Mountain farms and contractors cut hay meadows and embankments that are too steep for a tractor. They need a hand-guided motor mower for steep slopes, walked from behind by one person. The grass is raked as hay, so it must be cut once and left whole. The ground is uneven, damp and stony, and the turf must survive the turns.

The mower passes 3 m farm gates with its cutter fitted. For the road the cutter comes off, and the carrier stands on a trailer between its side walls. The carrier also takes other front implements.

The maker is a small workshop that fabricates farm machinery in batches. It can keep one moulding tool and no press tools, and two fitters assemble each machine.

| Need | Target or limit |
|---|---|
| Machines a year | 40 |
| Cutting width | 2.4 m |
| Engine power | 27 kW |
| Slope when working along the contour | 45° |
| Slope when climbing straight up | 25° |
| Travel speed on the level | at least 8 km/h |
| Cutting height | settable at least from 60 to 80 mm |
| Width with cutter | at most 2.9 m |
| Width without cutter | at most 2.2 m |
| Dry mass with cutter | at most 500 kg |
| Other front implements | up to 200 kg; hydraulic couplers ISO 16028, size 12.5 |
| Grip height | settable at least from 850 to 1,150 mm |
| Load on each grip | 250 N downward |
| Force at the grips to raise the cutter for a turn, on the level | at most 100 N in all |
| Running time at half power | at least 1.5 h |
| Letting go of the grips | drive and cutter stop, brakes hold on the steepest slope; EN 12733 |

## Design

### What the slope asks for

I size the drive for 625 kg: 575 kg of parts, as estimated, and 50 kg of fuel, oil and hoses. A turn at the end of a row can point the machine along the fall line, so the full 45° counts.

- Slope pull: 625 × 9.81 × sin 45° = 4.3 kN. Rolling resistance of a tenth of the ground load adds 0.4 kN.
- At a radius of 0.298 m, shared by two sides: 4.77 kN × 0.298 / 2 = 711 Nm each.
- To hold still: 4.34 kN × 0.298 / 2 = 646 Nm each.

### One axle that moves, on spiked drums

| Choice | Taken | Rejected, and why |
|---|---|---|
| Running gear | one axle, two wide drums | Tracks with 0.8 m on the ground: tipping the cutter up over their rear end takes 625 × 9.81 × 0.4 / 1.25 = 2 kN at the grips |
| Balance | the axle slides under the chassis | Ballast adds mass and suits only one implement |
| Steering | one pump and motor per side | Braking one side drags a drum over the turf |
| Cutter | two opposed knives | A flail shreds the hay |
| Knife drive | crank in the middle | A drive at one end adds width there and leaves one side heavier |

The drums span 1,946 mm, inside the trailer's 2.2 m. Each has two sections, 480 mm over the tread and 596 mm over the spikes. The four sections carry 160 spikes. Each spike's shank reaches 100 mm into the rubber, down a web, so that the web resists its tilting.

The axle slides 250 mm back and 100 mm forward on two round-head rails. Back, it loads the cutter's skids; forward, it balances the cutter for turning. The 40/25 cylinder pulls 766 mm² × 18 MPa = 13.8 kN, against 4.3 kN if the whole machine hung on it.

### Power from the engine to the ground

The bought V-twin gives 27 kW at 3,600 rpm on an upright shaft. A pump stack hung under it would reach into the path of the axle beam. The pumps therefore stand on the deck ahead of it, driven 1:1 by a banded belt on pulleys of 177 mm. A sliding idler sets the tension, so the pumps and their hoses stay put.

| Axis | Needed | Available |
|---|---|---|
| Each drum, backing up 45° with the nose downhill | 711 Nm | 700 rated, 900 peak: short climbs only |
| Each drum, parked | 646 Nm | brake 1,100 Nm |
| Drum speed at 8 km/h, spikes sunk in (radius 262 mm) | 81 rpm | 85 rpm |
| Knife crank, 1.2 kN on each knife | 47 Nm | 75 Nm |

The crank figure is 1,200 × 184/137 × 0.0145 × 2. At 85 rpm a 315 cc motor takes 27 l/min; its 10 cc pump displaces 36.

Backing up 45° at 1.5 m/s would take 7.2 kW at the drums, about 10 kW at the engine. The knives take 75 Nm × 94 rad/s = 7.1 kW, about 9.4 kW at the engine. Together they stay below 27 kW.

### Two knives that must stay together

The crank's two eccentrics of 14.5 mm throw push rods to a rocker at each end. Each knife travels 39 mm, so the two pass each other by 78 mm, more than the tooth pitch of 70. They move in opposite directions, and their inertia forces largely cancel.

Each knife swings on eight arms. The lower arms are stiff; the upper ones are spring leaves that press the blades together. Sliding guides would fill with soil.

The bar rolls 15° each way on a 60 mm spigot, which lets its ends follow the ground by about 0.3 m. With a 200 kg implement at 3 g, 170 mm ahead of its shoulder, the spigot sees 1,000 Nm / 21.1 cm³ = 47 MPa. Skid spacers move from above the bar's back to below it, and set the cut from 51 to 91 mm.

### Handles and stopping

Two grips at 250 N, 365 mm behind the steering pin, give 183 Nm. The 30 mm pin carries this at 69 MPa: even doubled at its fillet, that stays below the 235 MPa at which mild steel yields. With the grips at their lowest, the same load puts 500 × 1.10 / 0.120 = 4.6 kN on the locked gas spring that holds the arm.

The console turns 10° each way, and a sensor reads this as steering. The right grip twists for speed. A lever on it must be held down; its first contact feeds the valve relay's coil. Without current the pumps centre, the brakes close and the knife valve shuts. No software lies in that path.

### Forty a year: what each family is made of

| Pieces | Material | Process | What it asks of the shape |
|---|---|---|---|
| Deck, axle cheeks, legs, brackets | S355, S235 | laser, press brake, welding | flat blanks; bearing seats finished after welding |
| Tyres | natural rubber | moulded round rim and spikes | the one mould; cells with 0.5° draft |
| Rims | aluminium 5052 | laser, rolled, welded | plain barrel, disc and lip |
| Hubs, pulleys, eccentrics | C45 | turned | keyways broached through |
| Blades | C45 | laser, hardened, bevels ground | loose twin blades, screwed on |
| Guide pins, knife pegs | stainless 420 | turned, hardened, ground | plain cylindrical seats and journals |
| Skids | wear steel | laser, folded | one fold at each end of the sole |
| Upper guide leaves | spring steel | laser, bent | a flat leaf with a bent root |
| Tanks, hood, console panel | aluminium 5052 | laser, folded | few welded seams |
| Muffler, shield | stainless 304 | laser, rolled | holes cut in the flat |
| Display bezel, corner caps | PA12 | laser sintered | no tool |

Engine, pumps, wheel motors with brakes, knife motor, valves, cylinder, rails, bearings, controller and display are bought.

### Hoses that follow a moving axle

The travel lines are DN12, with a least radius of 90 mm. They drop through a rubber-edged window in the deck and hang in loops long enough for the full 350 mm. The knife motor's two hoses arch over the hood, to follow the roll. Case drains run straight to the oil tank. The electric cables run inside the handle arm, with slack at both pivots.

### Building and servicing it

The chassis is welded and coated first. Then come engine, pumps and belt, valves and battery, hood and tanks, arm and console, exhaust, axle and drums, and last the finished cutter bar. One centre bolt and two couplers release the bar. Blades are changed singly, but only with the upper knife off the bar, since their screws sit in the shearing faces.

### Check against the brief

| Target | Verdict |
|---|---|
| 40 a year, one mould, no press tools | tools met: only the tyre is moulded, 160 a year; the two fitters' hours for 40 machines are still to be worked out |
| Cut 2.4 m | met as a nominal width: the tooth rows span 2,415 mm at mid-stroke, and the outermost gaps take in about 2,370 mm |
| 27 kW | met: the engine's rating at 3,600 rpm |
| 45° along the contour | missed: the turn at the end of a row isn't safe until the tail support, described below, is worked out. Along the row, with the centre of mass 395 mm high (estimate) it tips at about 67°, but grip in turf and engine lubrication need proof: the engine's maker must approve its oil supply at 45°, or another engine is needed |
| 25° straight up | to be tested: with the axle back the centre of mass lies 212 mm ahead (estimate), so the nose lifts at 28°, and somewhat earlier with the tail support's weight |
| 8 km/h | met: 8.4 km/h at 85 rpm with the spikes sunk in, 9.5 on their tips |
| Cutting height | met: 51 to 91 mm, where 60 to 80 is asked |
| Widths | met: about 2,560 and 1,946 mm, under 2.9 and 2.2 m |
| 500 kg dry | missed: about 575 kg without hoses and the tail support, to be weighed |
| 200 kg implements, couplers | couplers met; strength to be tested, spigot at 47 MPa |
| Grip height | met: about 750 to 1,350 mm, beyond 850 and 1,150 |
| 250 N on each grip | to be tested: the gas spring must lock against 4.6 kN |
| 100 N to raise the cutter | to be tested: with the axle forward the centre of mass lies 9 mm behind it (estimate), so the cutter rises by itself and the grips press down with about 30 N |
| 1.5 h at half power | to be tested: 13 litres at about 5.5 l/h give 2.4 h |
| Stop on release, EN 12733 | to be tested: the knives have no brake and stop when their valve shuts |
| Turf survives the turns | to be tested on damp ground: both sections of a drum share one hub, so their spikes scrub in a tight turn; if they tear the turf, the spikes must be shorter or the sections turn separately |

On slopes steeper than 25° the operator must turn nose downhill. A mistake there, or a turn uphill with the axle forward, can tip the mower back onto the operator. Before release the chassis needs a tail support, still missing from the model that follows, that meets the ground first, keeps the mower from sliding down as the spikes lose load, and has been tried at 45° with the axle at either end of its slide. Its reach, clearance and grip have yet to be worked out together. Nose uphill at 45° with the axle forward, the weight falls 395 + 9 = 404 mm behind the axle. A foot under the tail, 800 mm behind the axle, then takes half the load off the spikes, and more as the mower tips. Yet the tail must still sink far enough to raise the cutter for a turn.

Trade-offs that I accept:

- A 200 kg implement weighs about 70 kg more than the cutter. With its centre 0.55 m ahead of the axle, it takes about 220 N at the grips.
- The edges are 50 mm long and cut 30 times a second, so mowing stays below 5.4 km/h.
- The beam's bending mode, estimated at 31 to 35 Hz, lies close to twice the knives' 15 Hz. This one stays open: it must be measured before release, and if the knives excite it, the beam must be stiffer or their top speed lower.
- A broken spike can't be renewed singly.

The mass is a question to you: can you accept about 75 kg over your limit, plus hoses and the tail support, or shall I redraw drums, axle and chassis lighter, at a higher price?

design.py (build123d, millimetres) builds the pieces and their assembly, and ends with product, the parts list, where each made piece names the folder of its shop programs. Its other words: bodies: what moves as one, the first standing still; joins: how the copies of a body hold; joints: a tree, each at 0 in the pose drawn; stops: copies that meet at the end of a range; loops: pins that close a linkage; couples: gears, screws, belts and cables; followers: pushed along until they touch; rolls: how it runs on the floor; springs: their two ends; cables: drawn only; order: each copy with the way it comes from, and how far; show: about six seconds of the product at work; along: threaded on before the wire is fixed; digs: goes into the ground; yearly: how many are made in a year; spec: the ratings, loads, sizes and flows of such a product; drives: what moves each axis; tools: tool points with their payload; tolerances: datums, sizes and fits that matter, by piece. Part 1 of 7:

FILE: design.py
"""Single-axle hydrostatic slope mower on twin spiked drums, with a 2.4 m double-knife bar.

x points to the right, y forward, z up; the origin lies on the floor under the middle of the axle.
"""
from math import acos, asin, atan2, cos, degrees, hypot, radians, sin, tan

from build123d import *


X, Y, Z = Vector(1, 0, 0), Vector(0, 1, 0), Vector(0, 0, 1)
SIDES = (-1, 1)
CLEAR = {3: 3.4, 4: 4.5, 5: 5.5, 6: 6.6, 8: 9, 10: 11, 12: 13.5, 16: 17.5, 20: 22}  # clearance holes, ISO 273 medium
PITCH = {3: 0.5, 4: 0.7, 5: 0.8, 6: 1, 8: 1.25, 10: 1.5, 12: 1.75, 16: 2, 20: 2.5}
WELD_NUT = {8: (14, 6.5, 10.5), 16: (24, 13, 18.8)}  # DIN 929: flats, height, hole
CLINCH = {5: (6.4, 8.7, 2), 6: (8.75, 11, 4)}  # self-clinching nuts: hole, body, height
RING_TERMINAL = {6: (1.7, 10, 5.5, 8, 18), 16: (2, 12, 7.5, 11, 24)}  # for M6, by mm2 of wire: palm, its width, tube, its length, reach
FINE, THIN_NUT = 1.5, {16: 8, 20: 10}  # pitch of M16 and M20 fine; heights to ISO 4035
KEYWAY = {22.225: (7.47, 13.95), 28.575: (10.75, 17.23), 25: (8.5, 15.8), 45: (16.5, 24.8)}  # from the axis to the floor of the shaft's and the hub's keyway, ANSI B17.1 and DIN 6885
CIRCLIP = {20: (19, 1.3, 1.2, 2.6, 4, 3.6, 2), 62: (65, 2.15, 2, 5.5, 7.3, 8, 2.5), 95: (98.5, 3.15, 3, 8.1, 8.8, 11.5, 3.5)}  # DIN 471 and 472: groove, its width; thickness, back, lug, gap, plier holes

# Drums
AXLE_Z = SPIKE_R = 298
TWIN_X = 670  # where the two sections of a drum meet
RIM_D, RIM_T, RIM_W = 305, 3, 299  # 12 inch rim
RIM_LIP_D, RIM_LIP_T, DISC_T, DISC_PROUD = 335, 4, 12, 3
TREAD_R, SHOULDER_R, TYRE_GAP = 240, 14, 1
TREAD_T, BEAD_T, WEB_T, SIDEWALL_T = 10, 5, 15, 8  # airless carcass of 90 Shore A with a web under each row
TYRE_WALL_D, TYRE_WALL_T = 465, 5  # the ring that shuts its cells
ROWS, COLUMNS = 20, ((105, 269), (31, 195))  # even and odd rows, from the twin plane
BOSS_D, BOSS_TOP_D, BOSS_H, BOSS_BLEND = 76, 42, 22, 10
SPIKE_D, SPIKE_TIP_D = 32, 4
SPIKE_H = SPIKE_R - TREAD_R - BOSS_H
SPIKE_SHANK = ((7, 100), (10, 34), (14, 26))  # diameter and depth: bonded through boss and tread and down the whole web, so that the spike can't tilt
CELL_DRAFT = 0.5
DRUM_TURNED = {-1: 25, 1: 7}
HUB_PCD, HUB_BOLTS, HUB_PILOT = 140, 5, 94  # trailer hub 5 x 140, pilot 94
HUB_D, HUB_T, HUB_BOSS_D, HUB_IN, HUB_OUT = 170, 18, 80, -70, 10
WHEEL_SHAFT, WHEEL_TAPER, HUB_DRAW, HUB_BOLT = 45, 0.1, 3, 20  # shaft end with a taper of 1:10, ISO/R 775; the bolt draws the hub onto it
WHEEL_KEY, WHEEL_KEY_AT, WHEEL_WASHER = (12, 8, 28), HUB_IN + 4, (13, 30, 6)  # DIN 6885 key

# Axle and its slide
SHIFT = (-250, 100)
AXLE_BOX, AXLE_WALL = 100, 4
MOTOR_FLANGE, MOTOR_FLANGE_T, MOTOR_BOLTS, MOTOR_PILOT = 180, 18, 144, 80
PRESSURE_PORTS, BRAKE_PORT, DRAIN_PORT, SPEED_PORT = [(78, -24), (78, 24)], (118, -38), (118, 0), (118, 38)  # ahead of and above the axle's middle
PORT_BOSS_D, ELBOW_TUBE, ELBOW_BORE = (32, 22), 16, 12  # the bent hose ends are DN12
ELBOW, SQUARE_ELBOW = (48, 50, 45, 25), (55, 55, 90, 20)  # to the corner of a bent hose end, on to its ferrule's end, its angle and the radius of its tube's bend
FITTINGS = {"G1/2": (20.96, 1.814, 27, 68, 25), "G1/4": (13.16, 1.337, 19, 52, 17), "M16 DN12": (16, 1.5, 24, 64, 25), "M16 DN6": (16, 1.5, 22, 52, 17)}  # ISO 1179 and ISO 9974 hose ends: thread, pitch, flats, length, ferrule
RAIL_X, RAIL_Z, RAIL_D, RAIL_Y, RAIL_L = 279, 455, 28, -622, 1000
RAIL_FOOT_T, RAIL_SCREW_Z, RAIL_SCREWS = 4, 23, (30, 210, 390, 570, 735, 930)
BLOCK_Y, BLOCK_L, BLOCK_W, BLOCK_H, BLOCK_HOLES = 190, 150, 31, 56, (110, 36)
BLOCK_FLOAT, SHIM_T = 0.5, 2  # the right blocks float so far each way; shims of 1 to 3 are picked to suit the welded widths
CHEEK_X, CHEEK_T, CHEEK_FRONT = RAIL_X + BLOCK_W + SHIM_T, 15, 145
RAM_Z, RAM_Y, RAM_CLOSED, RAM_FORK, RAM_EYE_W, RAM_PIN = 385, 305, 535, 25, 24, 20  # cylinder 40/25 x 350
RAM_PORTS, RAM_SOCKET = (56, 434), (36, 0, -40)  # from the base pin; the socket is that of its position sensor
RAM_END_Y = RAM_Y - RAM_CLOSED - SHIFT[1]
LUG_T, RAM_HOLE = 10, 20.25

# Chassis
DECK_Z, DECK_T, DECK_X, DECK_R, FRONT_Y, SKIRT_Z = 505, 5, 240, 6, 435, 422
REAR_Y, REAR_X, CORNER_Y, REAR_T = -700, 143, -627, 4
REAR_SCREWS = [(x, z) for x in (-87, 87) for z in (441, 485)]
TYPE_PLATE, LASHING_D = (96, 50, 1), 24
BULKHEAD_Y, BULKHEAD_T = (345, 420), 8
RIB_Y, RIB_T, RIB_LIP = (-520, 167), 4, 34  # two ribs tie the skirts together, their lips toward each other
SKIRT_GUSSET_Y, SKIRT_GUSSET = (-300, -130, 60, 260), (56, 74, 6)  # they take the rails' side load into the deck
GUARD_T, GUARD_SCREW_X, GUARD_SCREW_Y = 2, (190, 45), 22  # belly guard: its screws on ribs and hanger
HOSE_WINDOW, EDGING = (-84, 238, 102, 110), 2  # middle and size, and the rubber on its edge
HEAD_Z, HEAD_Y, HEAD_D, HEAD_BORE, HEAD_BUSH_L = 255, (338, 478), 85, 65, 40
HEAD_FLANGE, HEAD_BOLTS, HEAD_FLANGE_T, HEAD_COLLAR_T = 108, 80, 10, 6  # the head is finished alone and bolted in
SPIGOT_D, SPIGOT_COLLAR_D, THRUST_T, ROLL = 60, 80, 2, 15
STOP_X, STOP_BOX, STOP_WALL, STOP_END_Y, BUFFER_D, BUFFER_H, BUFFER_STUD = 185, 60, 5, 592, 75, 30, (12, 37)

# Power unit
ENGINE = (-30, -320)
ENGINE_BOLTS, ENGINE_SHAFT, ENGINE_KEY = 180, 28.575, (6.35, 6.35, 36)  # 1 1/8 inch keyed shaft
PUMP = (-30, 40)
PUMP_PLATE, PUMP_PLATE_T, PUMP_PLATE_BOLTS = (152, 120), 15, (124, 92)  # the pump stays where it is plumbed
IDLER, IDLER_D, IDLER_TRAVEL, IDLER_BOLT = (-80, -140), 150, (-22, 28), (16, 80)  # it presses on the back of the belt's slack span, and slides to tension it
IDLER_HUB, IDLER_SLIDE = (17, 40, 45), (50, 20)
SAE_A_PILOT, SAE_A_BOLTS = 82.55, 106.4  # SAE J744 size A, two bolts
PUMP_SHAFT, PUMP_KEY = 22.225, (6.35, 6.35, 36)
PULLEY_D, PULLEY_W, PULLEY_Z, PULLEY_HOLE = 177, 44, 445, 25
GROOVE_W, GROOVE_DEPTH, GROOVE_PITCH, GROOVE_ANGLE = 16.3, 18, 19, 34  # ISO 4183 section SPB, for datum diameters up to 190
TENSION_X, TENSION_Z, TENSION_L = -140, 9, 90
CLEANER, CLEANER_D, CLEANER_L = (-302, -520, 1008), 154, 235
INLET, INLET_D = (-259, -335), 58
MUFFLER, MUFFLER_D, MUFFLER_Z, MUFFLER_T = (-338, -645), 140, (555, 918), 1.5
SHIELD_R, SHIELD_Z, SHIELD_ARC, SHIELD_FLANGE_X = 84, (556, 932), (115, 335), 100
SHIELD_SCREW_X, SHIELD_SCREWS, STAY_T, SHIELD_STAY_T = 90, (664, 718, 755, 808), 3, 5
SLOT_W, SLOT_Z, SLOT_RISE, SLOT_SPANS = 17, (603, 680, 757, 834), 58, ((270, 318), (150, 195))
PIPE_D, PIPE_Z, PIPE_ANGLE, PIPE_REACH, EXHAUST_Z, EXHAUST_BOLTS = 35, 722, 18, 190, 615, 64
MUFFLER_SEAM, GASKET_T = 80, 1.5
HEAD_LUG, HEAD_LUG_Z, HEAD_LUG_T, MUFFLER_STAY_T = (306, 30), (50, 174), 16, 4  # along and across the rear cylinder; the muffler rides on its head, and moves with the engine
INLET_REACH, BELLOWS_AT, BELLOWS_L, BELLOWS_CUFF, BELLOWS_D = 45, 80, 54, 8, 44  # the bellows keep vibration and expansion off the pipe's welds
SHIELD_POSTS, SHIELD_POST = [(angle, z) for angle in (124, 168) for z in (574, 908)], (12, 12.3)  # on its far side
TANK_X, TANK_L, TANK_Y, TANK_Z, TANK_T = (175, 330), 290, (-590, -295), (521, 838), 2.5
OIL_TANK_X, OIL_TANK_L, OIL_TANK_NOSE_Z, BAFFLE_AT = 350, 550, 745, 215  # 27 litres; its front half slopes with the hood
BEARER_Y, TANK_BOLTS, BEARER_W, BEARER_T = (-545, -345, -250, -20, 210), (200, 312), 40, 6
FILLER, BREATHER, FILLER_D = (292, 195), (228, 195), 42
FUEL_PORT, OIL_DRAIN, OIL_GLASS = (210, 545), (325, 547), (150, 770)
PICK_UP_D, PICK_UP_WALL, PICK_UP_BEND, PICK_UP_Z = 8, 1, 24, 529  # the fuel is drawn from the middle of the floor, which stays covered at 45 degrees with 1.7 of 13 litres
SURGE_AT, SURGE_H = 40, 100  # a baffle on each side of it keeps the last fuel from sloshing away
CASE_DRAINS = [(y - TANK_Y[1], z) for y, z in ((-130, 660), (104, 615), (104, 660))]  # pump, left and right wheel motor: each has its own way into the tank, under the oil level
STUB_D, STUB_L, SUCTION_HOSE_D, PUMP_INLET = 38, 50, 48, (81, 10, 215)
STUB_FOOT, STUB_BEAD = -5, (STUB_L - 8, 1)
SUCTION_AT = (PUMP[1] + PUMP_INLET[1] - TANK_Y[1], 572)
FILTER, FILTER_BOLTS, FILTER_BOWL, FILTER_RING = (262, 62), 88, (65, 190), (104, 12)  # in the tank's top, behind the baffle
HOOD_X, HOOD_TOP_X, HOOD_KNEE_Z, HOOD_Z, HOOD_T = 168, 133, 730, 862, 2
HOOD_Y, HOOD_BROW_Y, HOOD_NOSE_Z, HOOD_FLANGE = (-83, 425), 130, 775, 26
HOOD_FOOT_SCREWS, HOOD_TOP_SCREWS = (-20, 205, 390), (-55, 100)
HOOD_REAR_SCREW = (107, 828)
LAMP_X, LAMP_Y, LAMP_H, LAMP_PIVOT, LAMP_LEAD_HOLE = 65, -52, 44, Vector(0, 2, 10), 25
BATTERY, BATTERY_SIZE, BATTERY_BOLTS, BATTERY_FRAME_T = (56, 215), (126, 166, 175), 146, 8
COOLER, COOLER_BOLTS = (0, 385), 220
JUNCTION, JUNCTION_SIZE, JUNCTION_BOLTS = (108, -128), (60, 84, 40), 104
VALVES, VALVE_BOLTS, VALVE_FACE = (-200, 85), (-70, 30), 27
VALVE_INLET, VALVE_OUTLET, SWIVEL = (-49, 55), (50, 185), 20  # on the inner face; the square hose ends are turned so far, so that their hoses bow
COUPLERS, COUPLER_H = [(8, -55), (8, -10)], 296

# Handle arm; the console's own frame has its origin on the crease of the panel
CONSOLE_AT, CONSOLE_TILT = (0, -1340, 1061), 5
ARM_W, ARM_H, ARM_T, ARM_SIDE_T, ARM_L, ARM_BEND = 90, 60, 3, 4, 675, 34
KNEE_V, HEAD_W, HEAD_END_V = 130, -95, -52
ARM_RANGE, STEER = (-20, 15), 10
PIVOT_PIN, PIVOT_HOLE, PIVOT_SLEEVE_D, PIVOT_SLEEVE_L, BRACKET_T, BRACKET_GAP = 20, 20.25, 35, 100, 8, 103.8
GAS_FOOT, GAS_ARM, GAS_EYE_W, GAS_PIN, GAS_HOLE, GAS_LUG_T, GAS_PAD = (-666, 543), (250, 68), 12, 10, 10.2, 6, (90, 60, 8)
STEER_V, STEER_PIN, STEER_SLEEVE_D, STEER_SLEEVE_L, STEER_BUSH = 52, 30, 45, 70, (34, 26, 42, 2)
STEER_COLLAR, PIN_COLLAR_D, PIN_FILLET, PIN_THREAD_L = 4, 48, 3, 20
SPRING_V, SPRING_W, TONGUE_T, TONGUE_NECK, TONGUE_ROOT, TONGUE_TIP = -30, -88, 10, 20, 36, 17
CENTRING_THREAD, CENTRING_L, CENTRING_STROKE, CENTRING_PIN = 16, 60, 15, 6  # two preloaded plungers, each at its own stop in neutral
BOX_SIZE, BOX_ALONG, BOX_LID, BOX_WALL = (254, 190, 130), 385, 18, 3
BOX_SCREWS, BOX_BOSS_H, BOX_GLANDS, GLAND_HOLE = (64, 100), 8, (-35, 35), 35
GLAND_BORES = (((8, 10), (-6, 14)), ((5, 12), (-8, 4)))  # place and diameter: supply and trunk cable; console and sensor cable
BOARD_SIZE, BOARD_HOLES, BOARD_X = (100, 158, 2), (90, 148), 66
BOARD_PLUGS = {"J1": (-30, -54), "J2": (38, -16), "J3": (38, -42), "J4": (38, 41), "J5": (-18, 68), "J6": (38, 14), "J7": (7.4, 55)}  # supply, valves, fan, lamps, console, ignition, controller
CONTROLLER_HOLES, CONTROLLER_X, SOCKET_FACE, SOCKET_TOP = (80, 146), -68, 10, 72

# Console
PANEL_T, PANEL_REAR_V, PANEL_X, PANEL_REAR_X, PANEL_SLOPE = 2, -117, 183, 226, 42
PANEL_SHOULDER, PANEL_TOP, LIP_H = (176, 45), (129, 95), 25
KEY_TAB, KEY_AT, SOCKET_AT = (93, 116, 183, 207, 57), (152, -35), (206, -15)
KNOBS, KNOB_V = (-184, -132, 155), -72
POSTS = [(x, v) for x in (-60, 60) for v in (-100, -28)]
FLOOR_W, FLOOR_T, FLOOR_FRONT_V, CROSS_BOX, CROSS_WALL = -55, 3, 90, 40, 3
HARNESS_HOLE, TERMINAL, TERMINAL_SIZE = (26, 8, 25), (-12, -70), (70, 36, 24)
BEZEL_X, BEZEL_REAR_V, BEZEL_H, BEZEL_CREASE_V, BEZEL_SLOPE, BEZEL_L = 95, -113, 13, -50, 28, 122
BEZEL_SCREWS = [(x, v) for x in (-87, 87) for v in (-100, -22)]
DISPLAY, SCREEN, KEYPAD = (168, 112, 3), (106, 66), (160, 32, 3)
GUARD_AT, GUARD_SLOPE, GUARD_BAR_T, GUARD_CORNER = (0, 24, 9), 63, 5, 12
GUARD_OUT, GUARD_IN, GUARD_CROWN = ((221, 0), (213, 33), (140, 102)), ((202, 0), (195, 27), (134, 80)), 5
COWL_APEX, COWL_SHARE, COWL_T, COWL_SCREWS = (-40, 560), 0.55, 2, (-80, 0, 80)
WALL_V = 80
TUBE_X, TUBE_W, TUBE_SPLAY, TUBE_D, TUBE_WALL, TUBE_START = 203, -9, 21.5, 32, 2.5, -22
TUBE_END = {-1: 223, 1: 150}
GUSSET_S, GUSSET_T, GUSSET_L = (-15, 40), 4, 62
STEM_D, GRIP_D, LEFT_GRIP = 22, 33, (285, 402)  # 22 mm handlebar
SOCKET_S, HOUSING_S, HOUSING_R, HOUSING_DEPTH = (120, 157), (157, 228), 23, 32
SOCKET_SCREW_S = 126  # a set screw takes up the play
SOCKET_LOCK_S = 143  # another locks through the tube's wall
HOUSING_SCREWS, SENSOR_D, SENSOR_L, TWIST_PIN_S, TWIST = (17.5, -15), 34, 18, 204.5, 45
RIGHT_POD_S, RIGHT_GRIP, END_S, END_D = 230, (277, 381), (381, 414), 32
LEVER_PIVOT, LEVER_T, LEVER_L, LEVER_OPEN, LEVER_SLOT_S = (405, -8), 6, 106, 35, 394
LEVER_SPRING = dict(wire=0.8, outer=7.4, active_coils=10, free_length=30, fitted_length=25)
FOOT_LAMP, SERVICE_S, SERVICE_THREAD = (208, -75), 8, (12, 1)

# Cutter bar
BEAM_Y, BEAM_BOX, BEAM_WALL, BEAM_X, LEG_T, INNER_LEG_X = 555, 100, 4, 1117, 10, 350  # the beam takes the rockers' reversing thrust
BACK_X, BACK_Y, BACK_W, BACK_T = 1180, 528, 60, 20
SKID_X, SKID_T, SKID_W, SKID_SCREWS = (-1065, -290, 290, 1065), 8, 70, 34  # the skids wear, and are changed
SPACER, SPACERS, SPACERS_UNDER = (40, 58, 10), 4, 2  # moved from above the back to below it, they set the cut from 51 to 91
CRANK_Z, THROW, CRANK_SHAFT, CRANK_KEY = 392, 14.5, 25, (8, 7, 40)
ROD_Y, BALL_X = {-1: 633, 1: 660}, 1170
CRANK_BEARING, ECCENTRIC_COLLAR, CRANK_WASHER = (60, 95, 18), 6, (25.2, 42, 4)  # 6012; the washer and the shaft washer overlap the inner rings
ROD_HEAD_D, ROD_HEAD_T, ROD_HEAD_L, ROD_HEAD_NECK, ROD_HEAD_THREAD, ROD_HEAD_LIP = 116, 25, 112, 34, 52, 2
ROD_D, ROD_WALL, ROD_TUBE, ROD_COLLAR, ROD_COLLAR_D, ADJUSTER, ADJUSTER_FLATS = 25, 3.5, (177, 911), 65, 28, (1000, 1108), 27
ROD_THREAD, ROD_PLUG, ROD_STUD, ROD_RELIEF, TOMMY_D, ADJUSTER_THREAD, ADJUSTER_STUD = 20, 28, 50, (17.7, 4), 8, 40, 41  # relief to DIN 76
BALL_THREAD, BALL_D, BALL_H, BALL_STUD, SOCKET_D, SOCKET_L, SOCKET_THREAD = 16, 25, 28, 24, 39, 45, 26  # angle ball joint M16
ROCKER_X, ROCKER_T = 1085, 25
ROCKER_BEARING, ROCKER_RACE, ROCKER_SHOULDER, ROCKER_LIP, ROCKER_COLLAR_D, ROCKER_SHANK = (30, 62, 20), 44, 57, 1.3, 40, 35  # 4206
ROCKER_PIN_D, ROCKER_BEVEL = 50, 3  # the beam's front wall is bevelled round each pin, and welded right through
EYE_D, EYE_W, EYE_BALL, EYE_BALL_W, EYE_L, EYE_THREAD = 42, 15, 28.58, 21, 66, 40  # rod end M16, ISO 12240-4 series K
KNIFE_HEAD_AT, KNIFE_HEAD_T, KNIFE_HEAD_SCREWS, EYE_HOLE = -1015, 8, (-52, -17.5, 17.5, 52), 16.25
HEAD_DOWEL, HEAD_DOWEL_X, HEAD_DOWEL_SEAT = (8, 20), 88, 7.97  # two dowels take the drive from each knife head into its back
KNIFE_Y, KNIFE_W, KNIFE_T, KNIFE_RISE = 700, 30, 8, 23  # the knives shear so far above the back
BLADES, TOOTH_PITCH, BLADE_T, BLADE_ROOT, BLADE_L, TOOTH_TIP, BEVEL = 17, 70, 3, 32, 82, 12, 25  # twin blades
PLATE_T, WASHER_T, STRAP_T, FLANGE_T, TRIM_T, TAG_T = 8, 4, 5, 4, 3, 3
GUIDE_X = sorted(side * x for side in SIDES for x in (175, 525, 875, 1155))  # each knife swings on eight guide arms
GUIDE_T, GUIDE_REACH, GUIDE_HUB, GUIDE_BUSH = 25, 200, 27.5, (20, 12, 26, 1)  # a bush is its outside, length, flange and the flange's thickness
GUIDE_PIN, GUIDE_SEAT, GUIDE_PIN_HEAD, GUIDE_WASHER = 18, 17.97, (24, 3), (10.5, 30, 2.5)  # the pin is pressed through the whole back from below
GUIDE_SHIM, GUIDE_PLAY = (18, 25, 1), 0.1  # DIN 988; shims of 0.5 to 1.5 bring the tips of the lower arms into one plane, and one between the arms is picked to leave each its end play
PEG, PEG_SEAT, PEG_LUG_R, PEG_BUSH, PEG_BUSH_DEPTH = (12, 20), 11.97, 12, (14, 12, 20, 1), 13  # each peg stands on a tooth, between its cutting edges
PEG_JOURNAL = PEG[0] - 0.03  # f7: it runs in the lower arm's bush, and slips into the upper arm's bearing
PEG_BEARING, PEG_BALL = (22, 7), (18, 10)  # spherical plain bearing GE 12, ISO 12240-1: diameter and width of its ring and of its ball
CUP_D, CUP_H, CUP_FLANGE, CUP_ROOM = 25, 14, (30, 2), (19, 12)
LEAF_T, LEAF_W, LEAF_ROOT, LEAF_SCREWS, LEAF_SLOPE = 3, 34, 78, (38, 64), 4  # the sprung upper arm; its root is clamped under the holder
LEAF_FREE, PRESSURE_AT, PRESSURE_SCREW = 4, 108, (8, 30)  # overbent by so many degrees it presses with 220 N; the screw in the holder's nose adds to that as the blades wear
HOOP_D, HOOP_R = 12, 25
HOOP = ((980, 597, HEAD_Z + 10), (980, 650, HEAD_Z + 10), (980, 745, 312), (1310, 790, 272), (1185, 790, 168), (1020, 715, HEAD_Z - 10), (1020, 597, HEAD_Z - 10))


# ---------------------------------------------------------------- features used throughout
def at(point, z=Z, x=None):
    """A place: its origin, and the way that its z (and x) point."""
    z = Vector(z).normalized()
    x = Vector(x) if x is not None else (X if abs(z.X) < 0.9 else Y)
    return Location(Plane(origin=point, x_dir=x - z * x.dot(z), z_dir=z))


def polar(r, angle):
    return r * cos(radians(angle)), r * sin(radians(angle))


def grid(w, h, middle=(0, 0)):
    return [(middle[0] + a * w / 2, middle[1] + b * h / 2) for a in SIDES for b in SIDES]


def both_sides(*corners):
    """The corners of an outline's right half, and their mirror images."""
    return [*corners, *((-c[0], *c[1:]) for c in reversed(corners))]


def face_through(points, radii):
    face = Face(Wire.make_polygon(points))
    for point, radius in zip(points, radii):
        if radius:
            face = face.fillet_2d(radius, [face.vertices().sort_by_distance(point)[0]])
    return face


def outline(corners, plane=Plane.XY):
    """A sketch through corners (u, v) or (u, v, radius)."""
    face = face_through([plane.from_local_coords((c[0], c[1], 0)) for c in corners], [c[2] if len(c) > 2 else 0 for c in corners])
    return face if face.normal_at().dot(plane.z_dir) > 0 else -face


def prism(corners, low, high, plane=Plane.XY, mode=Mode.ADD):
    extrude(outline(corners, plane.offset(low)), high - low, dir=plane.z_dir, mode=mode)


def block(x, y, z, r=0, mode=Mode.ADD, plane=Plane.XY):
    """A box between the limits x, y and z, its upright edges rounded."""
    prism([(x[0], y[0], r), (x[1], y[0], r), (x[1], y[1], r), (x[0], y[1], r)], *z, plane, mode)


def turned(profile, place=Location(), mode=Mode.ADD):
    """A profile of (radius, z) or (radius, z, corner radius), revolved about the z of a place."""
    plane = Plane(place * Location(Plane.XZ))
    revolve(outline(profile, plane), Axis(plane.origin, plane.y_dir), mode=mode)


def peg(start, way, d, length, mode=Mode.ADD):
    add(Solid.make_cylinder(d / 2, length, Plane(at(start, way))), mode=mode)


def drill(starts, way, d, depth):
    """Holes from each start, along a way."""
    add([Solid.make_cylinder(d / 2, depth, Plane(at(start, way))) for start in starts], mode=Mode.SUBTRACT)


def slot(middle, length, width, angle, low, high, plane=Plane.XY):
    with BuildSketch(plane.offset(low)) as sketch:
        with Locations(middle):
            SlotOverall(length, width, rotation=angle)
    extrude(sketch.sketch, high - low, dir=plane.z_dir, mode=Mode.SUBTRACT)


def bent_tube(points, d, r, wall=0):
    with BuildLine() as path:
        FilletPolyline(*points, radius=r)
    with BuildSketch(Plane(at(points[0], Vector(points[1]) - Vector(points[0])))) as section:
        Circle(d / 2)
        if wall:
            Circle(d / 2 - wall, mode=Mode.SUBTRACT)
    sweep(section.sketch, path.wire())


def folded(t, r, metal, *panels):
    """Sheet of thickness t, bent at the inner radius r. A panel is a list of corners (x, y, z) or (x, y, z, radius) on one
    face of the sheet; metal points from the first panel into the sheet; each further panel's first edge lies on an edge of an earlier one."""
    sharp = [[Vector(c[:3]) if isinstance(c, tuple) else c for c in panel] for panel in panels]
    flat, into, bends, done = [list(panel) for panel in sharp], [Vector(metal).normalized()], [], set()

    def inward(panel, k):
        normal = sum((a.cross(b) for a, b in zip(panel, panel[1:] + panel[:1])), Vector())
        return normal.cross(panel[(k + 1) % len(panel)] - panel[k]).normalized()

    def set_back(p, k, by):
        panel, way, n = flat[p], inward(sharp[p], k), len(flat[p])
        if (p, k) not in done:
            for corner, beside in ((k, k - 1), ((k + 1) % n, (k + 2) % n)):
                run = panel[beside] - panel[corner]
                panel[corner] = panel[corner] + run * (by / run.dot(way))
        done.add((p, k))

    def carries(panel, k, a, b):
        start, run = panel[k], panel[(k + 1) % len(panel)] - panel[k]
        return 0 < ((a + b) / 2 - start).dot(run) < run.dot(run) and all((point - start).cross(run.normalized()).length < 1e-3 for point in (a, b))

    for c, child in list(enumerate(sharp))[1:]:
        p, k = next((p, k) for p in range(c) for k in range(len(sharp[p])) if carries(sharp[p], k, *child[:2]))
        out, on = -inward(sharp[p], k), inward(child, 0)
        about, angle = out.cross(on).normalized(), degrees(acos(out.dot(on)))
        radius = r + t if on.dot(into[p]) > 0 else -r
        into.append(into[p].rotate(Axis((0, 0, 0), about), angle))
        set_back(p, k, abs(radius) * tan(radians(angle / 2)))
        set_back(c, 0, abs(radius) * tan(radians(angle / 2)))
        bends.append((p, k, c, about, angle, radius))
    solids = [Solid.extrude(face_through(points, [c[3] if isinstance(c, tuple) and len(c) > 3 else 0 for c in panel]), way * t) for points, panel, way in zip(flat, panels, into)]
    for p, k, c, about, angle, radius in bends:
        root = flat[p][k]
        spans = [sorted((point - root).dot(about) for point in edge) for edge in ((root, flat[p][(k + 1) % len(flat[p])]), flat[c][:2])]
        a, b = root + about * max(spans[0][0], spans[1][0]), root + about * min(spans[0][1], spans[1][1])
        solids.append(Solid.revolve(Face(Wire.make_polygon([a, b, b + into[p] * t, a + into[p] * t])), angle, Axis(root + into[p] * radius, about)))
    add(solids[0].fuse(*solids[1:], tol=1e-4))


def strip(t, r, profile, low, high, plane, left=True):
    """A strip bent along a profile of (u, v), from low to high across; the metal lies left of the profile, or right of it."""
    spot = lambda c, w: plane.from_local_coords((c[0], c[1], w))
    metal = plane.z_dir.cross(spot(profile[1], 0) - spot(profile[0], 0)) * (1 if left else -1)
    folded(t, r, metal, *([spot(a, low), spot(a, high), spot(b, high), spot(b, low)] for a, b in zip(profile, profile[1:])))


def box_section(size, wall, length):
    block((-size / 2, size / 2), (-size / 2, size / 2), (0, length), 2 * wall)
    block((wall - size / 2, size / 2 - wall), (wall - size / 2, size / 2 - wall), (0, length), wall, Mode.SUBTRACT)


def make_ring(bore, outside, length):
    """A washer, bush, bearing ring or tube, standing on z = 0."""
    with BuildPart() as part:
        turned([(bore / 2, 0), (outside / 2, 0), (outside / 2, length), (bore / 2, length)])
    return part.part


def sleeve(bore, outside, length):
    """A housing for two bushes, with a lead-in at each end."""
    r, b = outside / 2, bore / 2
    with BuildPart() as part:
        turned([(b + 0.8, 0), (r - 0.5, 0), (r, 0.5), (r, length - 0.5), (r - 0.5, length), (b + 0.8, length), (b, length - 0.8), (b, 0.8)])
    return part.part


ACROSS = Plane(origin=(0, 0, 0), x_dir=X, z_dir=-Y)  # u = x, v = z, seen from behind
ALONG = Plane(origin=(0, 0, 0), x_dir=Y, z_dir=X)  # u = y, v = z, seen from the right


# ---------------------------------------------------------------- standard parts
HEXAGON = {4: (7, 2.8, 3.2), 5: (8, 3.5, 4.7), 6: (10, 4, 5.2), 8: (13, 5.3, 6.8), 10: (16, 6.4, 8.4), 12: (18, 7.5, 10.8), 16: (24, 10, 14.8), 20: (30, 12.5, 18)}  # flats, head, nut
CAP_HEAD = {3: (5.5, 2.5), 4: (7, 3), 5: (8.5, 4), 6: (10, 5), 8: (13, 6), 10: (16, 8), 12: (18, 10)}  # head, key
BUTTON_HEAD = {4: (7.6, 2.2, 2.5), 5: (9.5, 2.75, 3), 6: (10.5, 3.3, 4), 8: (14, 4.4, 5)}  # head, height, key
SUNK_HEAD = {5: (11.2, 3), 10: (22.4, 6)}  # ISO 10642: head, key
SHOULDER_HEAD = {10: (16, 7, 5, 8, 13), 20: (30, 14, 10, 16, 22)}  # ISO 7379: head, height, key, thread and its length


def hexagon(flats, low, high, mode=Mode.ADD):
    prism([polar(flats / 2 / cos(radians(30)), 60 * k) for k in range(6)], low, high, mode=mode)


def shank(d, length, start=0):
    turned([(0, start), (d / 2, start), (d / 2, start + 0.6 - length), (d / 2 - 0.6, start - length), (0, start - length)])


def make_bolt(d, length):
    with BuildPart() as part:
        hexagon(HEXAGON[d][0], 0, HEXAGON[d][1])
        shank(d, length)
    return part.part


def make_cap_screw(d, length):
    head, key = CAP_HEAD[d]
    with BuildPart() as part:
        turned([(0, 0), (head / 2, 0), (head / 2, 0.9 * d), (head / 2 - 0.1 * d, d), (0, d)])
        hexagon(key, 0.45 * d, d, Mode.SUBTRACT)
        shank(d, length)
    return part.part


def make_button_screw(d, length):
    head, high, key = BUTTON_HEAD[d]
    with BuildPart() as part:
        turned([(0, 0), (head / 2, 0), (head / 2, 0.15 * high), (0.36 * head, high, 0.3 * high), (0, high)])
        hexagon(key, 0.4 * high, high, Mode.SUBTRACT)
        shank(d, length)
    return part.part


def make_sunk_screw(d, length):
    head, key = SUNK_HEAD[d]
    with BuildPart() as part:
        turned([(0, 0), (head / 2, 0), (d / 2, (d - head) / 2), (d / 2, 0.5 - length), (d / 2 - 0.5, -length), (0, -length)])
        hexagon(key, -0.4 * d, 0, Mode.SUBTRACT)
    return part.part


def make_tapping_screw(d, length):
    with BuildPart() as part:
        turned([(0, -length), (0.35, -length), (d / 2, 0.8 * d - length), (d / 2, 0), (0.94 * d, 0), (0.94 * d, 0.48 * d), (0.64 * d, 0.83 * d), (0, 0.83 * d)])
        for w, h in ((d, 0.8), (0.8, d)):
            block((-w / 2, w / 2), (-h / 2, h / 2), (0.4 * d, d), mode=Mode.SUBTRACT)
    return part.part


def make_set_screw(d, length):
    with BuildPart() as part:
        shank(d, length)
        hexagon(d / 2, -0.45 * d, 0, Mode.SUBTRACT)
    return part.part


def make_shoulder_screw(d, length):
    head, high, key, thread, thread_l = SHOULDER_HEAD[d]
    with BuildPart() as part:
        turned([(0, high), (head / 2 - 0.8, high), (head / 2, high - 0.8), (head / 2, 0), (d / 2 - 0.02, 0), (d / 2 - 0.02, -length), (0, -length)])
        hexagon(key, 0.4 * high, high, Mode.SUBTRACT)
        shank(thread, thread_l, -length)
    return part.part


def make_nut(d, lock=False, thin=False):
    flats, high = HEXAGON[d][0], THIN_NUT[d] if thin else HEXAGON[d][2]
    with BuildPart() as part:
        hexagon(flats, 0, high)
        if lock:
            turned([(0, high), (0.47 * flats, high), (0.4 * flats, high + 0.3 * d), (0, high + 0.3 * d)])
        drill([(0, 0, 0)], Z, d, 2 * high)
    return part.part


def make_weld_nut(d):
    flats, high, hole = WELD_NUT[d]
    with BuildPart() as part:
        hexagon(flats, 0, high)
        peg((0, 0, 0), -Z, hole - 0.1, 0.9)
        drill([(0, 0, high)], -Z, d, high + 1)
    return part.part


def make_clinch_nut(d):
    hole, body, high = CLINCH[d]
    with BuildPart() as part:
        turned([(d / 2, -0.9), (hole / 2, -0.9), (hole / 2, 0), (body / 2, 0), (body / 2, high), (d / 2, high)])
    return part.part


def make_spring_pin(d, length):
    with BuildPart() as part:
        turned([(0.3 * d, 0), (d / 2 - 0.4, 0), (d / 2, 0.8), (d / 2, length - 0.8), (d / 2 - 0.4, length), (0.3 * d, length)])
    return part.part


def make_grommet(hole, sheet, *bores):
    """It sits in a sheet that reaches down from z = 0; each bore is (x, diameter)."""
    r, lip = hole / 2, hole / 2 + 2.5
    with BuildPart() as part:
        turned([(0, 2), (lip, 2, 0.8), (lip, 0, 0.8), (r, 0), (r, -sheet), (lip, -sheet, 0.8), (lip, -sheet - 2, 0.8), (0, -sheet - 2)])
        for x, d in bores:
            drill([(x, 0, 2)], -Z, d, sheet + 4)
    return part.part


def make_edging(w, h, r, sheet):
    """Rubber edge trim round a window in a sheet that reaches down from z = 0."""
    def frame(grown, z, mode):
        block((-w / 2 - grown, w / 2 + grown), (-h / 2 - grown, h / 2 + grown), z, r + grown, mode)

    with BuildPart() as part:
        frame(0, (-sheet, 0), Mode.ADD)
        for z in ((0, EDGING), (-sheet - EDGING, -sheet)):
            frame(5, z, Mode.ADD)
        frame(-EDGING, (-sheet - EDGING, EDGING), Mode.SUBTRACT)
    return part.part


def make_ring_terminal(wire):
    palm, w, tube, barrel, reach = RING_TERMINAL[wire]
    with BuildPart() as part:
        block((0, w / 2 + 0.1), (-w / 2, w / 2), (0, palm))
        peg((0, 0, 0), Z, w, palm)
        for x, size, r in ((w / 2, (w, palm), 0.2 * palm), (reach - barrel, (tube, tube), tube / 2 - 0.02)):
            with BuildSketch(ALONG.offset(x)):
                with Locations((0, size[1] / 2)):
                    RectangleRounded(*size, r)
        loft()
        peg((reach, 0, tube / 2), -X, tube, barrel)
        drill([(reach, 0, tube / 2)], -X, tube - 2, barrel)
        drill([(0, 0, 0)], Z, 6.4, palm)
    return part.part


def make_key(key):
    """A parallel key that lies along z, its bottom on x = 0."""
    with BuildPart() as part:
        block((0, key[1]), (-key[0] / 2, key[0] / 2), (0, key[2]))
    return part.part


def make_flanged_bush(bore, outside, length, flange, t=1.5, mouth=0):
    """Its flange stands on z = 0 and its body reaches down."""
    with BuildPart() as part:
        turned([(bore / 2, t, mouth), (flange / 2, t), (flange / 2, 0), (outside / 2, 0), (outside / 2, t - length), (bore / 2, t - length)])
    return part.part


def make_dowel(d, length):
    with BuildPart() as part:
        turned([(0, 0), (0.4 * d, 0), (d / 2, 0.1 * d), (d / 2, length - 0.1 * d), (0.4 * d, length), (0, length)])
    return part.part


def make_circlip(size):
    """It stands on z = 0 with its gap toward -y, and presses on the floor of its groove in a bore or on a shaft."""
    groove, _, t, back, lug, gap, hole = CIRCLIP[size]
    r, way = groove / 2, 1 if size > groove else -1
    with BuildPart() as part:
        with BuildSketch():
            if way < 0:
                Circle(r)
            with Locations((0, way * 0.2 * back)):
                Circle(r + way * 0.8 * back, mode=Mode.ADD if way > 0 else Mode.SUBTRACT)  # off centre: it thins toward its lugs
            with Locations((0, -r)):
                Rectangle(gap + 4 * hole, 2 * lug)
            Circle(max(r, r + way * lug), mode=Mode.INTERSECT)
            Circle(min(r, r + way * lug), mode=Mode.SUBTRACT)
            with Locations((0, -r)):
                Rectangle(gap, 3 * lug, mode=Mode.SUBTRACT)
            across = gap / 2 + hole
            with Locations([(side * across, -((r + way * lug / 2) ** 2 - across ** 2) ** 0.5) for side in SIDES]):
                Circle(hole / 2, mode=Mode.SUBTRACT)
        extrude(amount=t)
    return part.part


def circlip_groove(size, z):
    """The groove in a bore along z, from z upward."""
    drill([(0, 0, z)], Z, *CIRCLIP[size][:2])


def make_hose_end(size):
    """A stud with its swivel nut and pressed ferrule; it is screwed into a port at z = 0."""
    d, _, flats, length, ferrule = FITTINGS[size]
    with BuildPart() as part:
        shank(d, 12)
        hexagon(flats, 0, 0.14 * length)
        peg((0, 0, 0), Z, d, length / 2)
        hexagon(flats, 0.22 * length, 0.46 * length)
        peg((0, 0, length / 2), Z, ferrule, length / 2)
    return part.part


def ferrule_end(elbow):
    corner, reach, angle, _ = elbow
    return Pos(0, 0, corner) * Rot(0, angle, 0) * Pos(0, 0, reach)


def make_elbow_hose_end(elbow):
    """As a hose end G1/2, but its tube is bent toward +x."""
    (d, _, flats, length, ferrule), end = FITTINGS["G1/2"], ferrule_end(elbow)
    with BuildPart() as part:
        shank(d, 12)
        hexagon(flats, 0, 0.14 * length)
        peg((0, 0, 0), Z, d, length / 2)
        hexagon(flats, 0.22 * length, 0.46 * length)
        bent_tube([(0, 0, length / 2), (0, 0, elbow[0]), end.position], ELBOW_TUBE, elbow[3], (ELBOW_TUBE - ELBOW_BORE) / 2)
        peg(end.position, -Plane(end).z_dir, ferrule, length / 2)
        drill([(0, 0, -12)], Z, ELBOW_BORE, 12 + length / 2)
        drill([end.position], -Plane(end).z_dir, ELBOW_BORE, length / 2)
    return part.part


def make_hose_clip(d):
    with BuildPart() as part:
        add(make_ring(d, d + 2, 12))
        peg((-d / 2 - 5, -14, 6), Y, 9, 28)
    return part.part


def make_buffer(d, high, thread, stud):
    with BuildPart() as part:
        turned([(0, 0), (d / 2, 0), (d / 2, high), (0, high)])
        shank(thread, stud)
    return part.part


def coil(spring):
    return make_ring(spring["outer"] - 2 * spring["wire"], spring["outer"], spring["fitted_length"])


# ---------------------------------------------------------------- drums: z is the axle, z = 0 the plane where two sections meet
def spike_places():
    return [at((*polar(TREAD_R + BOSS_H, 360 / ROWS * row), z), (*polar(1, 360 / ROWS * row), 0), Z) for row in range(ROWS) for z in COLUMNS[row % 2]]


SPIKE_ROOT = [(0, -SPIKE_SHANK[0][1]), *((d / 2, -depth) for d, depth in SPIKE_SHANK), (SPIKE_SHANK[-1][0] / 2, 0, 3), (SPIKE_D / 2, 0)]


def make_spike():
    with BuildPart() as part:
        turned([*SPIKE_ROOT, (SPIKE_D / 2, 1), (SPIKE_TIP_D / 2, SPIKE_H), (0, SPIKE_H)])
    return part.part


def tyre_body():
    """The tyre's outside: tread, shoulders and bosses."""
    with BuildPart() as boss:
        turned([(0, -BOSS_H - 8), (BOSS_D / 2 + 16, -BOSS_H - 8), (BOSS_D / 2 - 1, 1 - BOSS_H, BOSS_BLEND), (BOSS_TOP_D / 2, 0, 5), (0, 0)])
    with BuildPart() as part:
        add([place * boss.part for place in spike_places()])
        turned([(0, TYRE_GAP + 4), (SPIKE_R, TYRE_GAP + 4), (SPIKE_R, RIM_W - 4), (0, RIM_W - 4)], mode=Mode.INTERSECT)
        turned([(RIM_D / 2, TYRE_GAP), (TREAD_R, TYRE_GAP, SHOULDER_R / 2), (TREAD_R, RIM_W, SHOULDER_R), (RIM_D / 2, RIM_W)])
    return part.part


def tyre_cells():
    """The hollows between the webs, open toward the other section, and the rebate for the wall that shuts them."""
    inner, outer, deep = RIM_D / 2 + BEAD_T, TREAD_R - TREAD_T, RIM_W - SIDEWALL_T
    draft = deep * tan(radians(CELL_DRAFT))
    with BuildPart() as web:
        prism(both_sides(((WEB_T - draft) / 2, 0), ((WEB_T + draft) / 2, deep)), inner - 10, outer + 10, ALONG)
    with BuildPart() as part:
        turned([(inner - draft / 2, 0), (outer + draft / 2, 0), (outer - draft / 2, deep), (inner + draft / 2, deep)])
        with PolarLocations(0, ROWS):
            add(web.part, mode=Mode.SUBTRACT)
        add(make_ring(RIM_D, TYRE_WALL_D, TYRE_GAP + TYRE_WALL_T))
    return part.part


def make_tyre():
    with BuildPart() as root:
        turned([*SPIKE_ROOT, (SPIKE_D / 2, 1), (0, 1)])
    with BuildPart() as part:
        add(tyre_body())
        add(tyre_cells(), mode=Mode.SUBTRACT)
        add([place * root.part for place in spike_places()], mode=Mode.SUBTRACT)
    return part.part


def make_tyre_wall():
    """Cold-vulcanised to bead, webs and tread, it keeps mud and water out of the cells."""
    return make_ring(RIM_D + 0.4, TYRE_WALL_D - 0.4, TYRE_WALL_T)


def rolled_shell(d, t, low, high, seam=0):
    """A rolled cylinder whose welded seam lies at an angle."""
    plane = Plane(origin=(0, 0, 0), x_dir=(*polar(1, seam), 0), z_dir=(*polar(1, seam - 90), 0))
    revolve(outline([(d / 2 - t, low), (d / 2, low), (d / 2, high), (d / 2 - t, high)], plane), Axis.Z, 360 - degrees(0.4 / d))


def make_rim_barrel():
    with BuildPart() as part:
        rolled_shell(RIM_D, RIM_T, DISC_PROUD, RIM_W)
    return part.part


def make_rim_lip():
    return make_ring(RIM_D - 2 * RIM_T - 6, RIM_LIP_D, RIM_LIP_T)


def hub_holes(z):
    return [(*polar(HUB_PCD / 2, 360 / HUB_BOLTS * k), z) for k in range(HUB_BOLTS)]


def make_rim_disc():
    with BuildPart() as part:
        add(make_ring(HUB_PILOT + 0.4, RIM_D - 2 * RIM_T - 0.2, DISC_T))
        drill(hub_holes(0), Z, CLEAR[12], DISC_T)
        with PolarLocations(114, HUB_BOLTS, 180 / HUB_BOLTS):
            Hole(15)
    return part.part


def taper_r(z):
    return (WHEEL_SHAFT - WHEEL_TAPER * (z - HUB_IN)) / 2


def make_hub():
    back = -DISC_T - HUB_T
    with BuildPart() as part:
        turned([(taper_r(HUB_IN) + 1, HUB_IN), (HUB_BOSS_D / 2 - 1, HUB_IN), (HUB_BOSS_D / 2, HUB_IN + 1), (HUB_BOSS_D / 2, back, 5), (HUB_D / 2 - 1, back), (HUB_D / 2, back + 1), (HUB_D / 2, -DISC_T - 1),
                (HUB_D / 2 - 1, -DISC_T), (HUB_PILOT / 2, -DISC_T), (HUB_PILOT / 2, HUB_OUT - 1), (HUB_PILOT / 2 - 1, HUB_OUT), (taper_r(HUB_OUT), HUB_OUT), (taper_r(HUB_IN + 1), HUB_IN + 1)])
        block((0, KEYWAY[WHEEL_SHAFT][1]), (-WHEEL_KEY[0] / 2, WHEEL_KEY[0] / 2), (HUB_IN, HUB_OUT), mode=Mode.SUBTRACT)
        drill(hub_holes(-DISC_T), -Z, 12, HUB_T)
    return part.part


MOTOR_FACE = CHEEK_X + CHEEK_T - TWIN_X
PORT_FACE = MOTOR_FACE - CHEEK_T - 2
PORT_BOSSES = list(zip((PRESSURE_PORTS, [BRAKE_PORT, DRAIN_PORT, SPEED_PORT]), PORT_BOSS_D))
HOSE_ENDS = {"G1/2": PRESSURE_PORTS, "G1/4": [BRAKE_PORT, DRAIN_PORT]}


def make_wheel_motor():
    """Orbital motor with its brake; its own z is that of the drum, and x points forward. Its ports reach through the axle's cheek."""
    z = MOTOR_FACE
    with BuildPart() as part:
        block((-MOTOR_FLANGE / 2, MOTOR_FLANGE / 2), (-MOTOR_FLANGE / 2, MOTOR_FLANGE / 2), (z, z + MOTOR_FLANGE_T), 18)
        turned([(0, z - 6), (MOTOR_PILOT / 2 - 1, z - 6), (MOTOR_PILOT / 2, z - 5), (MOTOR_PILOT / 2, z + 1), (68, z + 1), (68, z + 70), (65, z + 70), (65, z + 112), (68, z + 112), (68, z + 130), (78, z + 134),
                (78, z + 205), (58, z + 220), (54, HUB_IN - 10), (25.1, HUB_IN - 10), (25.1, z + 150), (0, z + 150)])
        turned([(48, HUB_IN - 12), (52, HUB_IN - 12), (52, HUB_IN + 22), (48, HUB_IN + 22)])  # ring that keeps grass off the seal
        block((58, CHEEK_FRONT - 12), (-54, 54), (z, z + 36), 10)
        for ports, d in PORT_BOSSES:
            for port in ports:
                peg((*port, PORT_FACE), Z, d, z - PORT_FACE)
        for size, ports in HOSE_ENDS.items():
            drill([(*port, PORT_FACE) for port in ports], Z, FITTINGS[size][0], 16)
        drill([(x, y, z) for x, y in grid(MOTOR_BOLTS, MOTOR_BOLTS)], Z, CLEAR[12], MOTOR_FLANGE_T)
    return part.part


def keyed_shaft(d, key, low, high, key_at, thread):
    """A shaft's end from low to high, with its keyway and a tapped hole in the end that thread names."""
    peg((0, 0, low), Z, d - 0.02, high - low)
    block((KEYWAY[d][0], d), (-key[0] / 2, key[0] / 2), (key_at, key_at + key[2]), mode=Mode.SUBTRACT)
    drill([(0, 0, thread[1])], Z if thread[1] == low else -Z, thread[0], 2.8 * thread[0])


def make_wheel_shaft():
    root, shoulder, end = MOTOR_FACE + 150.1, HUB_IN - HUB_DRAW, HUB_OUT - 2
    with BuildPart() as part:
        turned([(0, root), (25, root), (25, shoulder), (WHEEL_SHAFT / 2, shoulder), (WHEEL_SHAFT / 2, HUB_IN), (taper_r(end), end), (0, end)])
        block((KEYWAY[WHEEL_SHAFT][0], WHEEL_SHAFT), (-WHEEL_KEY[0] / 2, WHEEL_KEY[0] / 2), (WHEEL_KEY_AT, WHEEL_KEY_AT + WHEEL_KEY[2]), mode=Mode.SUBTRACT)
        drill([(0, 0, end)], -Z, HUB_BOLT, 50)
    return part.part


# ---------------------------------------------------------------- axle
def make_axle_beam():
    with BuildPart() as part:
        box_section(AXLE_BOX, AXLE_WALL, 2 * CHEEK_X)
    return part.part


BLOCK_SCREWS = [spot for side in SIDES for spot in grid(*BLOCK_HOLES, (side * BLOCK_Y, RAIL_Z - AXLE_Z))]

def make_axle_cheek():
    """x points forward and y up."""
    top, reach, gap, edge = RAIL_Z - AXLE_Z + BLOCK_H / 2 + 4, BLOCK_Y + BLOCK_L / 2 + 2, BLOCK_Y - BLOCK_L / 2 - 2, MOTOR_FLANGE / 2 + 2
    with BuildPart() as part:
        prism([(-edge, -edge, 20), (edge, -edge, 20), (CHEEK_FRONT, -52, 20), (CHEEK_FRONT, 55, 40), (reach, top - 64, 20), (reach, top, 8), (gap, top, 8), (gap - 35, top - 80, 30),
               (35 - gap, top - 80, 30), (-gap, top, 8), (-reach, top, 8), (-reach, top - 64, 20), (-edge, 10, 60)], 0, CHEEK_T)
        for ports, d in PORT_BOSSES:
            drill([(*port, 0) for port in ports], Z, d + 2, CHEEK_T)
        drill([(0, 0, 0)], Z, MOTOR_PILOT + 0.4, CHEEK_T)
        drill([(*spot, 0) for spot in grid(MOTOR_BOLTS, MOTOR_BOLTS)], Z, 12, CHEEK_T)
        drill([(*spot, 0) for spot in BLOCK_SCREWS], Z, CLEAR[8], CHEEK_T)
    return part.part


def make_block_shim():
    with BuildPart() as part:
        block((4 - BLOCK_L / 2, BLOCK_L / 2 - 4), (-BLOCK_H / 2, BLOCK_H / 2), (0, SHIM_T), 3)
        drill([(*spot, 0) for spot in grid(*BLOCK_HOLES)], Z, CLEAR[8], SHIM_T)
    return part.part


def make_axle_lug():
    """Its two lips reach over the beam, so that the cylinder's thrust goes into the beam's top and bottom."""
    y, z, back, jaw, tip = RAM_END_Y, RAM_Z - AXLE_Z, -AXLE_BOX / 2, AXLE_BOX / 2 + 0.1, 20
    with BuildPart() as part:
        prism([(back, -jaw), (back, jaw), (tip, jaw), (tip, jaw + 9, 4), (y + 34, jaw + 9, 20), (y + 20, z + 26, 10), (y - 28, z + 26, 20), (y - 28, z - 50, 30), (back - 20, -jaw - 14, 40), (tip, -jaw - 9, 4), (tip, -jaw)], 0, LUG_T)
        drill([(y, z, 0)], Z, RAM_HOLE, LUG_T)
    return part.part


def make_cylinder_lug():
    reach = BULKHEAD_Y[0] - RAM_Y
    with BuildPart() as part:
        prism([(reach, -30), (reach, 30), (-21, 26, 18), (-21, -26, 18)], 0, LUG_T)
        drill([(0, 0, 0)], Z, RAM_HOLE, LUG_T)
    return part.part


def ram_eye(x, way):
    peg((x, -RAM_EYE_W / 2, 0), Y, 40, RAM_EYE_W)
    block(sorted((x, x + way * 24)), (-RAM_EYE_W / 2, RAM_EYE_W / 2), (-16, 16))
    drill([(x, -RAM_EYE_W / 2, 0)], Y, RAM_PIN + 0.2, RAM_EYE_W)


def make_ram_barrel():
    end, piston = RAM_CLOSED - 36, 74 + SHIFT[1] - SHIFT[0]
    with BuildPart() as part:
        turned([(0, 24), (23, 24), (25, 26), (25, end - 2), (23, end), (12.55, end), (12.55, piston), (20, piston), (20, 42), (0, 42)], at((0, 0, 0), X))
        for x in RAM_PORTS:
            peg((x, 22, 0), Y, 21, 13)
        peg(RAM_SOCKET, Z, 12, 18)
        ram_eye(0, 1)
    return part.part


def make_ram_rod():
    with BuildPart() as part:
        turned([(0, 42), (19.95, 42), (19.95, 74), (12.5, 74), (12.5, RAM_CLOSED - 22), (0, RAM_CLOSED - 22)], at((0, 0, 0), X))
        ram_eye(RAM_CLOSED, -1)
    return part.part


def make_rail():
    """Along z from its rear end; x = 0 is the middle of the round head, and the feet lie toward -x."""
    foot, top = DECK_X - RAIL_X, DECK_X - RAIL_X + RAIL_FOOT_T
    half = [(-10, 4), (-16, 4), (top, 15), (top, 31), (foot, 31), (foot, 12), (-19, 0)]
    with BuildPart() as part:
        prism(half + [(x, -y) for x, y in reversed(half[:-1])], 0, RAIL_L)
        peg((0, 0, 0), Z, RAIL_D, RAIL_L)
        drill([(0, 0, 0)], Z, 14, RAIL_L)
        drill([(foot, side * RAIL_SCREW_Z, z) for side in SIDES for z in RAIL_SCREWS], X, CLEAR[6], RAIL_FOOT_T)
    return part.part


BLOCK_TAPS = [(BLOCK_W, y, z) for z, y in grid(*BLOCK_HOLES)]


def make_rail_block(play):
    with BuildPart() as part:
        block((-11, BLOCK_W), (-BLOCK_H / 2, BLOCK_H / 2), (-BLOCK_L / 2, BLOCK_L / 2), 3)
        if play:
            slot((0, 0), RAIL_D + 0.1 + 2 * play, RAIL_D + 0.1, 0, -BLOCK_L / 2, BLOCK_L / 2)
        else:
            drill([(0, 0, -BLOCK_L / 2)], Z, RAIL_D + 0.1, BLOCK_L)
        drill(BLOCK_TAPS, -X, 8, 18)
    return part.part


# ---------------------------------------------------------------- chassis: z = 0 is the top of the deck
CORNER_ANGLE = degrees(atan2(CORNER_Y - REAR_Y, DECK_X - REAR_X))
SKIRT = SKIRT_Z - DECK_Z
ENGINE_HOLES = grid(ENGINE_BOLTS, ENGINE_BOLTS, ENGINE)
PUMP_PLATE_HOLES = grid(*PUMP_PLATE_BOLTS, PUMP)
HOOD_FOOT_HOLES = [(side * (HOOD_X - 15), y) for side in SIDES for y in HOOD_FOOT_SCREWS]
COOLER_HOLES = [(COOLER[0] + side * COOLER_BOLTS / 2, COOLER[1]) for side in SIDES]
VALVE_HOLES = [(VALVES[0], VALVES[1] + y) for y in VALVE_BOLTS]
BATTERY_HOLES = [(BATTERY[0] + side * BATTERY_BOLTS / 2, BATTERY[1]) for side in SIDES]
JUNCTION_HOLES = [(JUNCTION[0], JUNCTION[1] + side * JUNCTION_BOLTS / 2) for side in SIDES]
GUARD_HOLES = [(side * x, y + way * GUARD_SCREW_Y) for x, y, way in ((GUARD_SCREW_X[0], RIB_Y[0], 1), (GUARD_SCREW_X[0], RIB_Y[1], -1), (GUARD_SCREW_X[1], REAR_Y + REAR_T, 1)) for side in SIDES]
HEAD_HOLES = [(*spot, 0) for spot in grid(HEAD_BOLTS, HEAD_BOLTS)]


def rail_holes(side):
    return [(side * DECK_X, RAIL_Y + y, RAIL_Z - DECK_Z + up * RAIL_SCREW_Z) for y in RAIL_SCREWS for up in SIDES]


def make_deck():
    rear, start = REAR_Y + REAR_T, CORNER_Y + REAR_T / cos(radians(CORNER_ANGLE))
    with BuildPart() as part:
        folded(DECK_T, DECK_R, -Z, both_sides((REAR_X - REAR_T * tan(radians(CORNER_ANGLE / 2)), rear, 0, 5), (DECK_X, start, 0), (DECK_X, FRONT_Y, 0)),
               *([(side * DECK_X, start, 0), (side * DECK_X, FRONT_Y, 0), (side * DECK_X, FRONT_Y, SKIRT, 10), (side * DECK_X, start, SKIRT)] for side in SIDES))
        drill([(*ENGINE, 0)], -Z, 90, DECK_T)
        drill([(*PUMP, 0)], -Z, 50, DECK_T)
        slot((IDLER[0] + sum(IDLER_TRAVEL) / 2, IDLER[1]), IDLER_TRAVEL[1] - IDLER_TRAVEL[0] + IDLER_HUB[0], IDLER_HUB[0], 0, -DECK_T, 0)
        x, y, w, h = HOSE_WINDOW
        block((x - w / 2, x + w / 2), (y - h / 2, y + h / 2), (-DECK_T, 0), 20, Mode.SUBTRACT)
        for d, spots in ((CLEAR[10], ENGINE_HOLES), (WELD_NUT[8][2], PUMP_PLATE_HOLES), (CLEAR[8], [*COOLER_HOLES, *VALVE_HOLES, *((TANK_BOLTS[0], y) for y in BEARER_Y)]),
                         (CLEAR[6], HOOD_FOOT_HOLES + BATTERY_HOLES), (5, JUNCTION_HOLES)):
            drill([(*spot, 0) for spot in spots], -Z, d, DECK_T)
        for side in SIDES:
            drill(rail_holes(side), -side * X, CLEAR[6], DECK_T)
    return part.part


def corner_place(side, share):
    """On the outside of a slanted corner of the rear wall."""
    return at((side * (REAR_X + share * (DECK_X - REAR_X)), REAR_Y + share * (CORNER_Y - REAR_Y), SKIRT / 2), (side * sin(radians(CORNER_ANGLE)), -cos(radians(CORNER_ANGLE)), 0))


def make_rear_wall():
    with BuildPart() as part:
        strip(REAR_T, REAR_T, [(-DECK_X, CORNER_Y), (-REAR_X, REAR_Y), (REAR_X, REAR_Y), (DECK_X, CORNER_Y)], SKIRT, 0, Plane.XY)
        drill([(x, REAR_Y, z - DECK_Z) for x, z in REAR_SCREWS], Y, CLEAR[8], REAR_T)
        eye = Plane(corner_place(1, 0.45))
        drill([eye.origin], -eye.z_dir, LASHING_D, REAR_T)
    return part.part


def make_type_plate():
    w, h, t = TYPE_PLATE
    with BuildPart() as part:
        block((-w / 2, w / 2), (-h / 2, h / 2), (0, t), 3)
    return part.part


def make_bulkhead():
    """Flat; its origin is the axis of the implement head."""
    x, top, half = DECK_X - DECK_T - 0.1, DECK_Z - DECK_T - HEAD_Z, STOP_BOX / 2 + 0.1
    with BuildPart() as part:
        prism(both_sides((62, -62, 20), (x, STOP_Z - HEAD_Z - 10, 30), (x, top - 8), (x - 8, top)), 0, BULKHEAD_T)
        drill([(0, 0, 0)], Z, HEAD_D + 2, BULKHEAD_T)
        drill(HEAD_HOLES, Z, CLEAR[10], BULKHEAD_T)
        for side in SIDES:
            z = STOP_Z + STOP_BOX / 2 - HEAD_Z
            block((side * STOP_X - half, side * STOP_X + half), (z - half, z + half), (0, BULKHEAD_T), 2 * STOP_WALL, Mode.SUBTRACT)
    return part.part


def make_head_web():
    """It ties both bulkheads to the deck, against the cylinder's thrust."""
    with BuildPart() as part:
        block((BULKHEAD_Y[0] + BULKHEAD_T, BULKHEAD_Y[1] - 0.1), (HEAD_Z + HEAD_FLANGE / 2 + 10, DECK_Z - DECK_T), (0, LUG_T), 8)
    return part.part
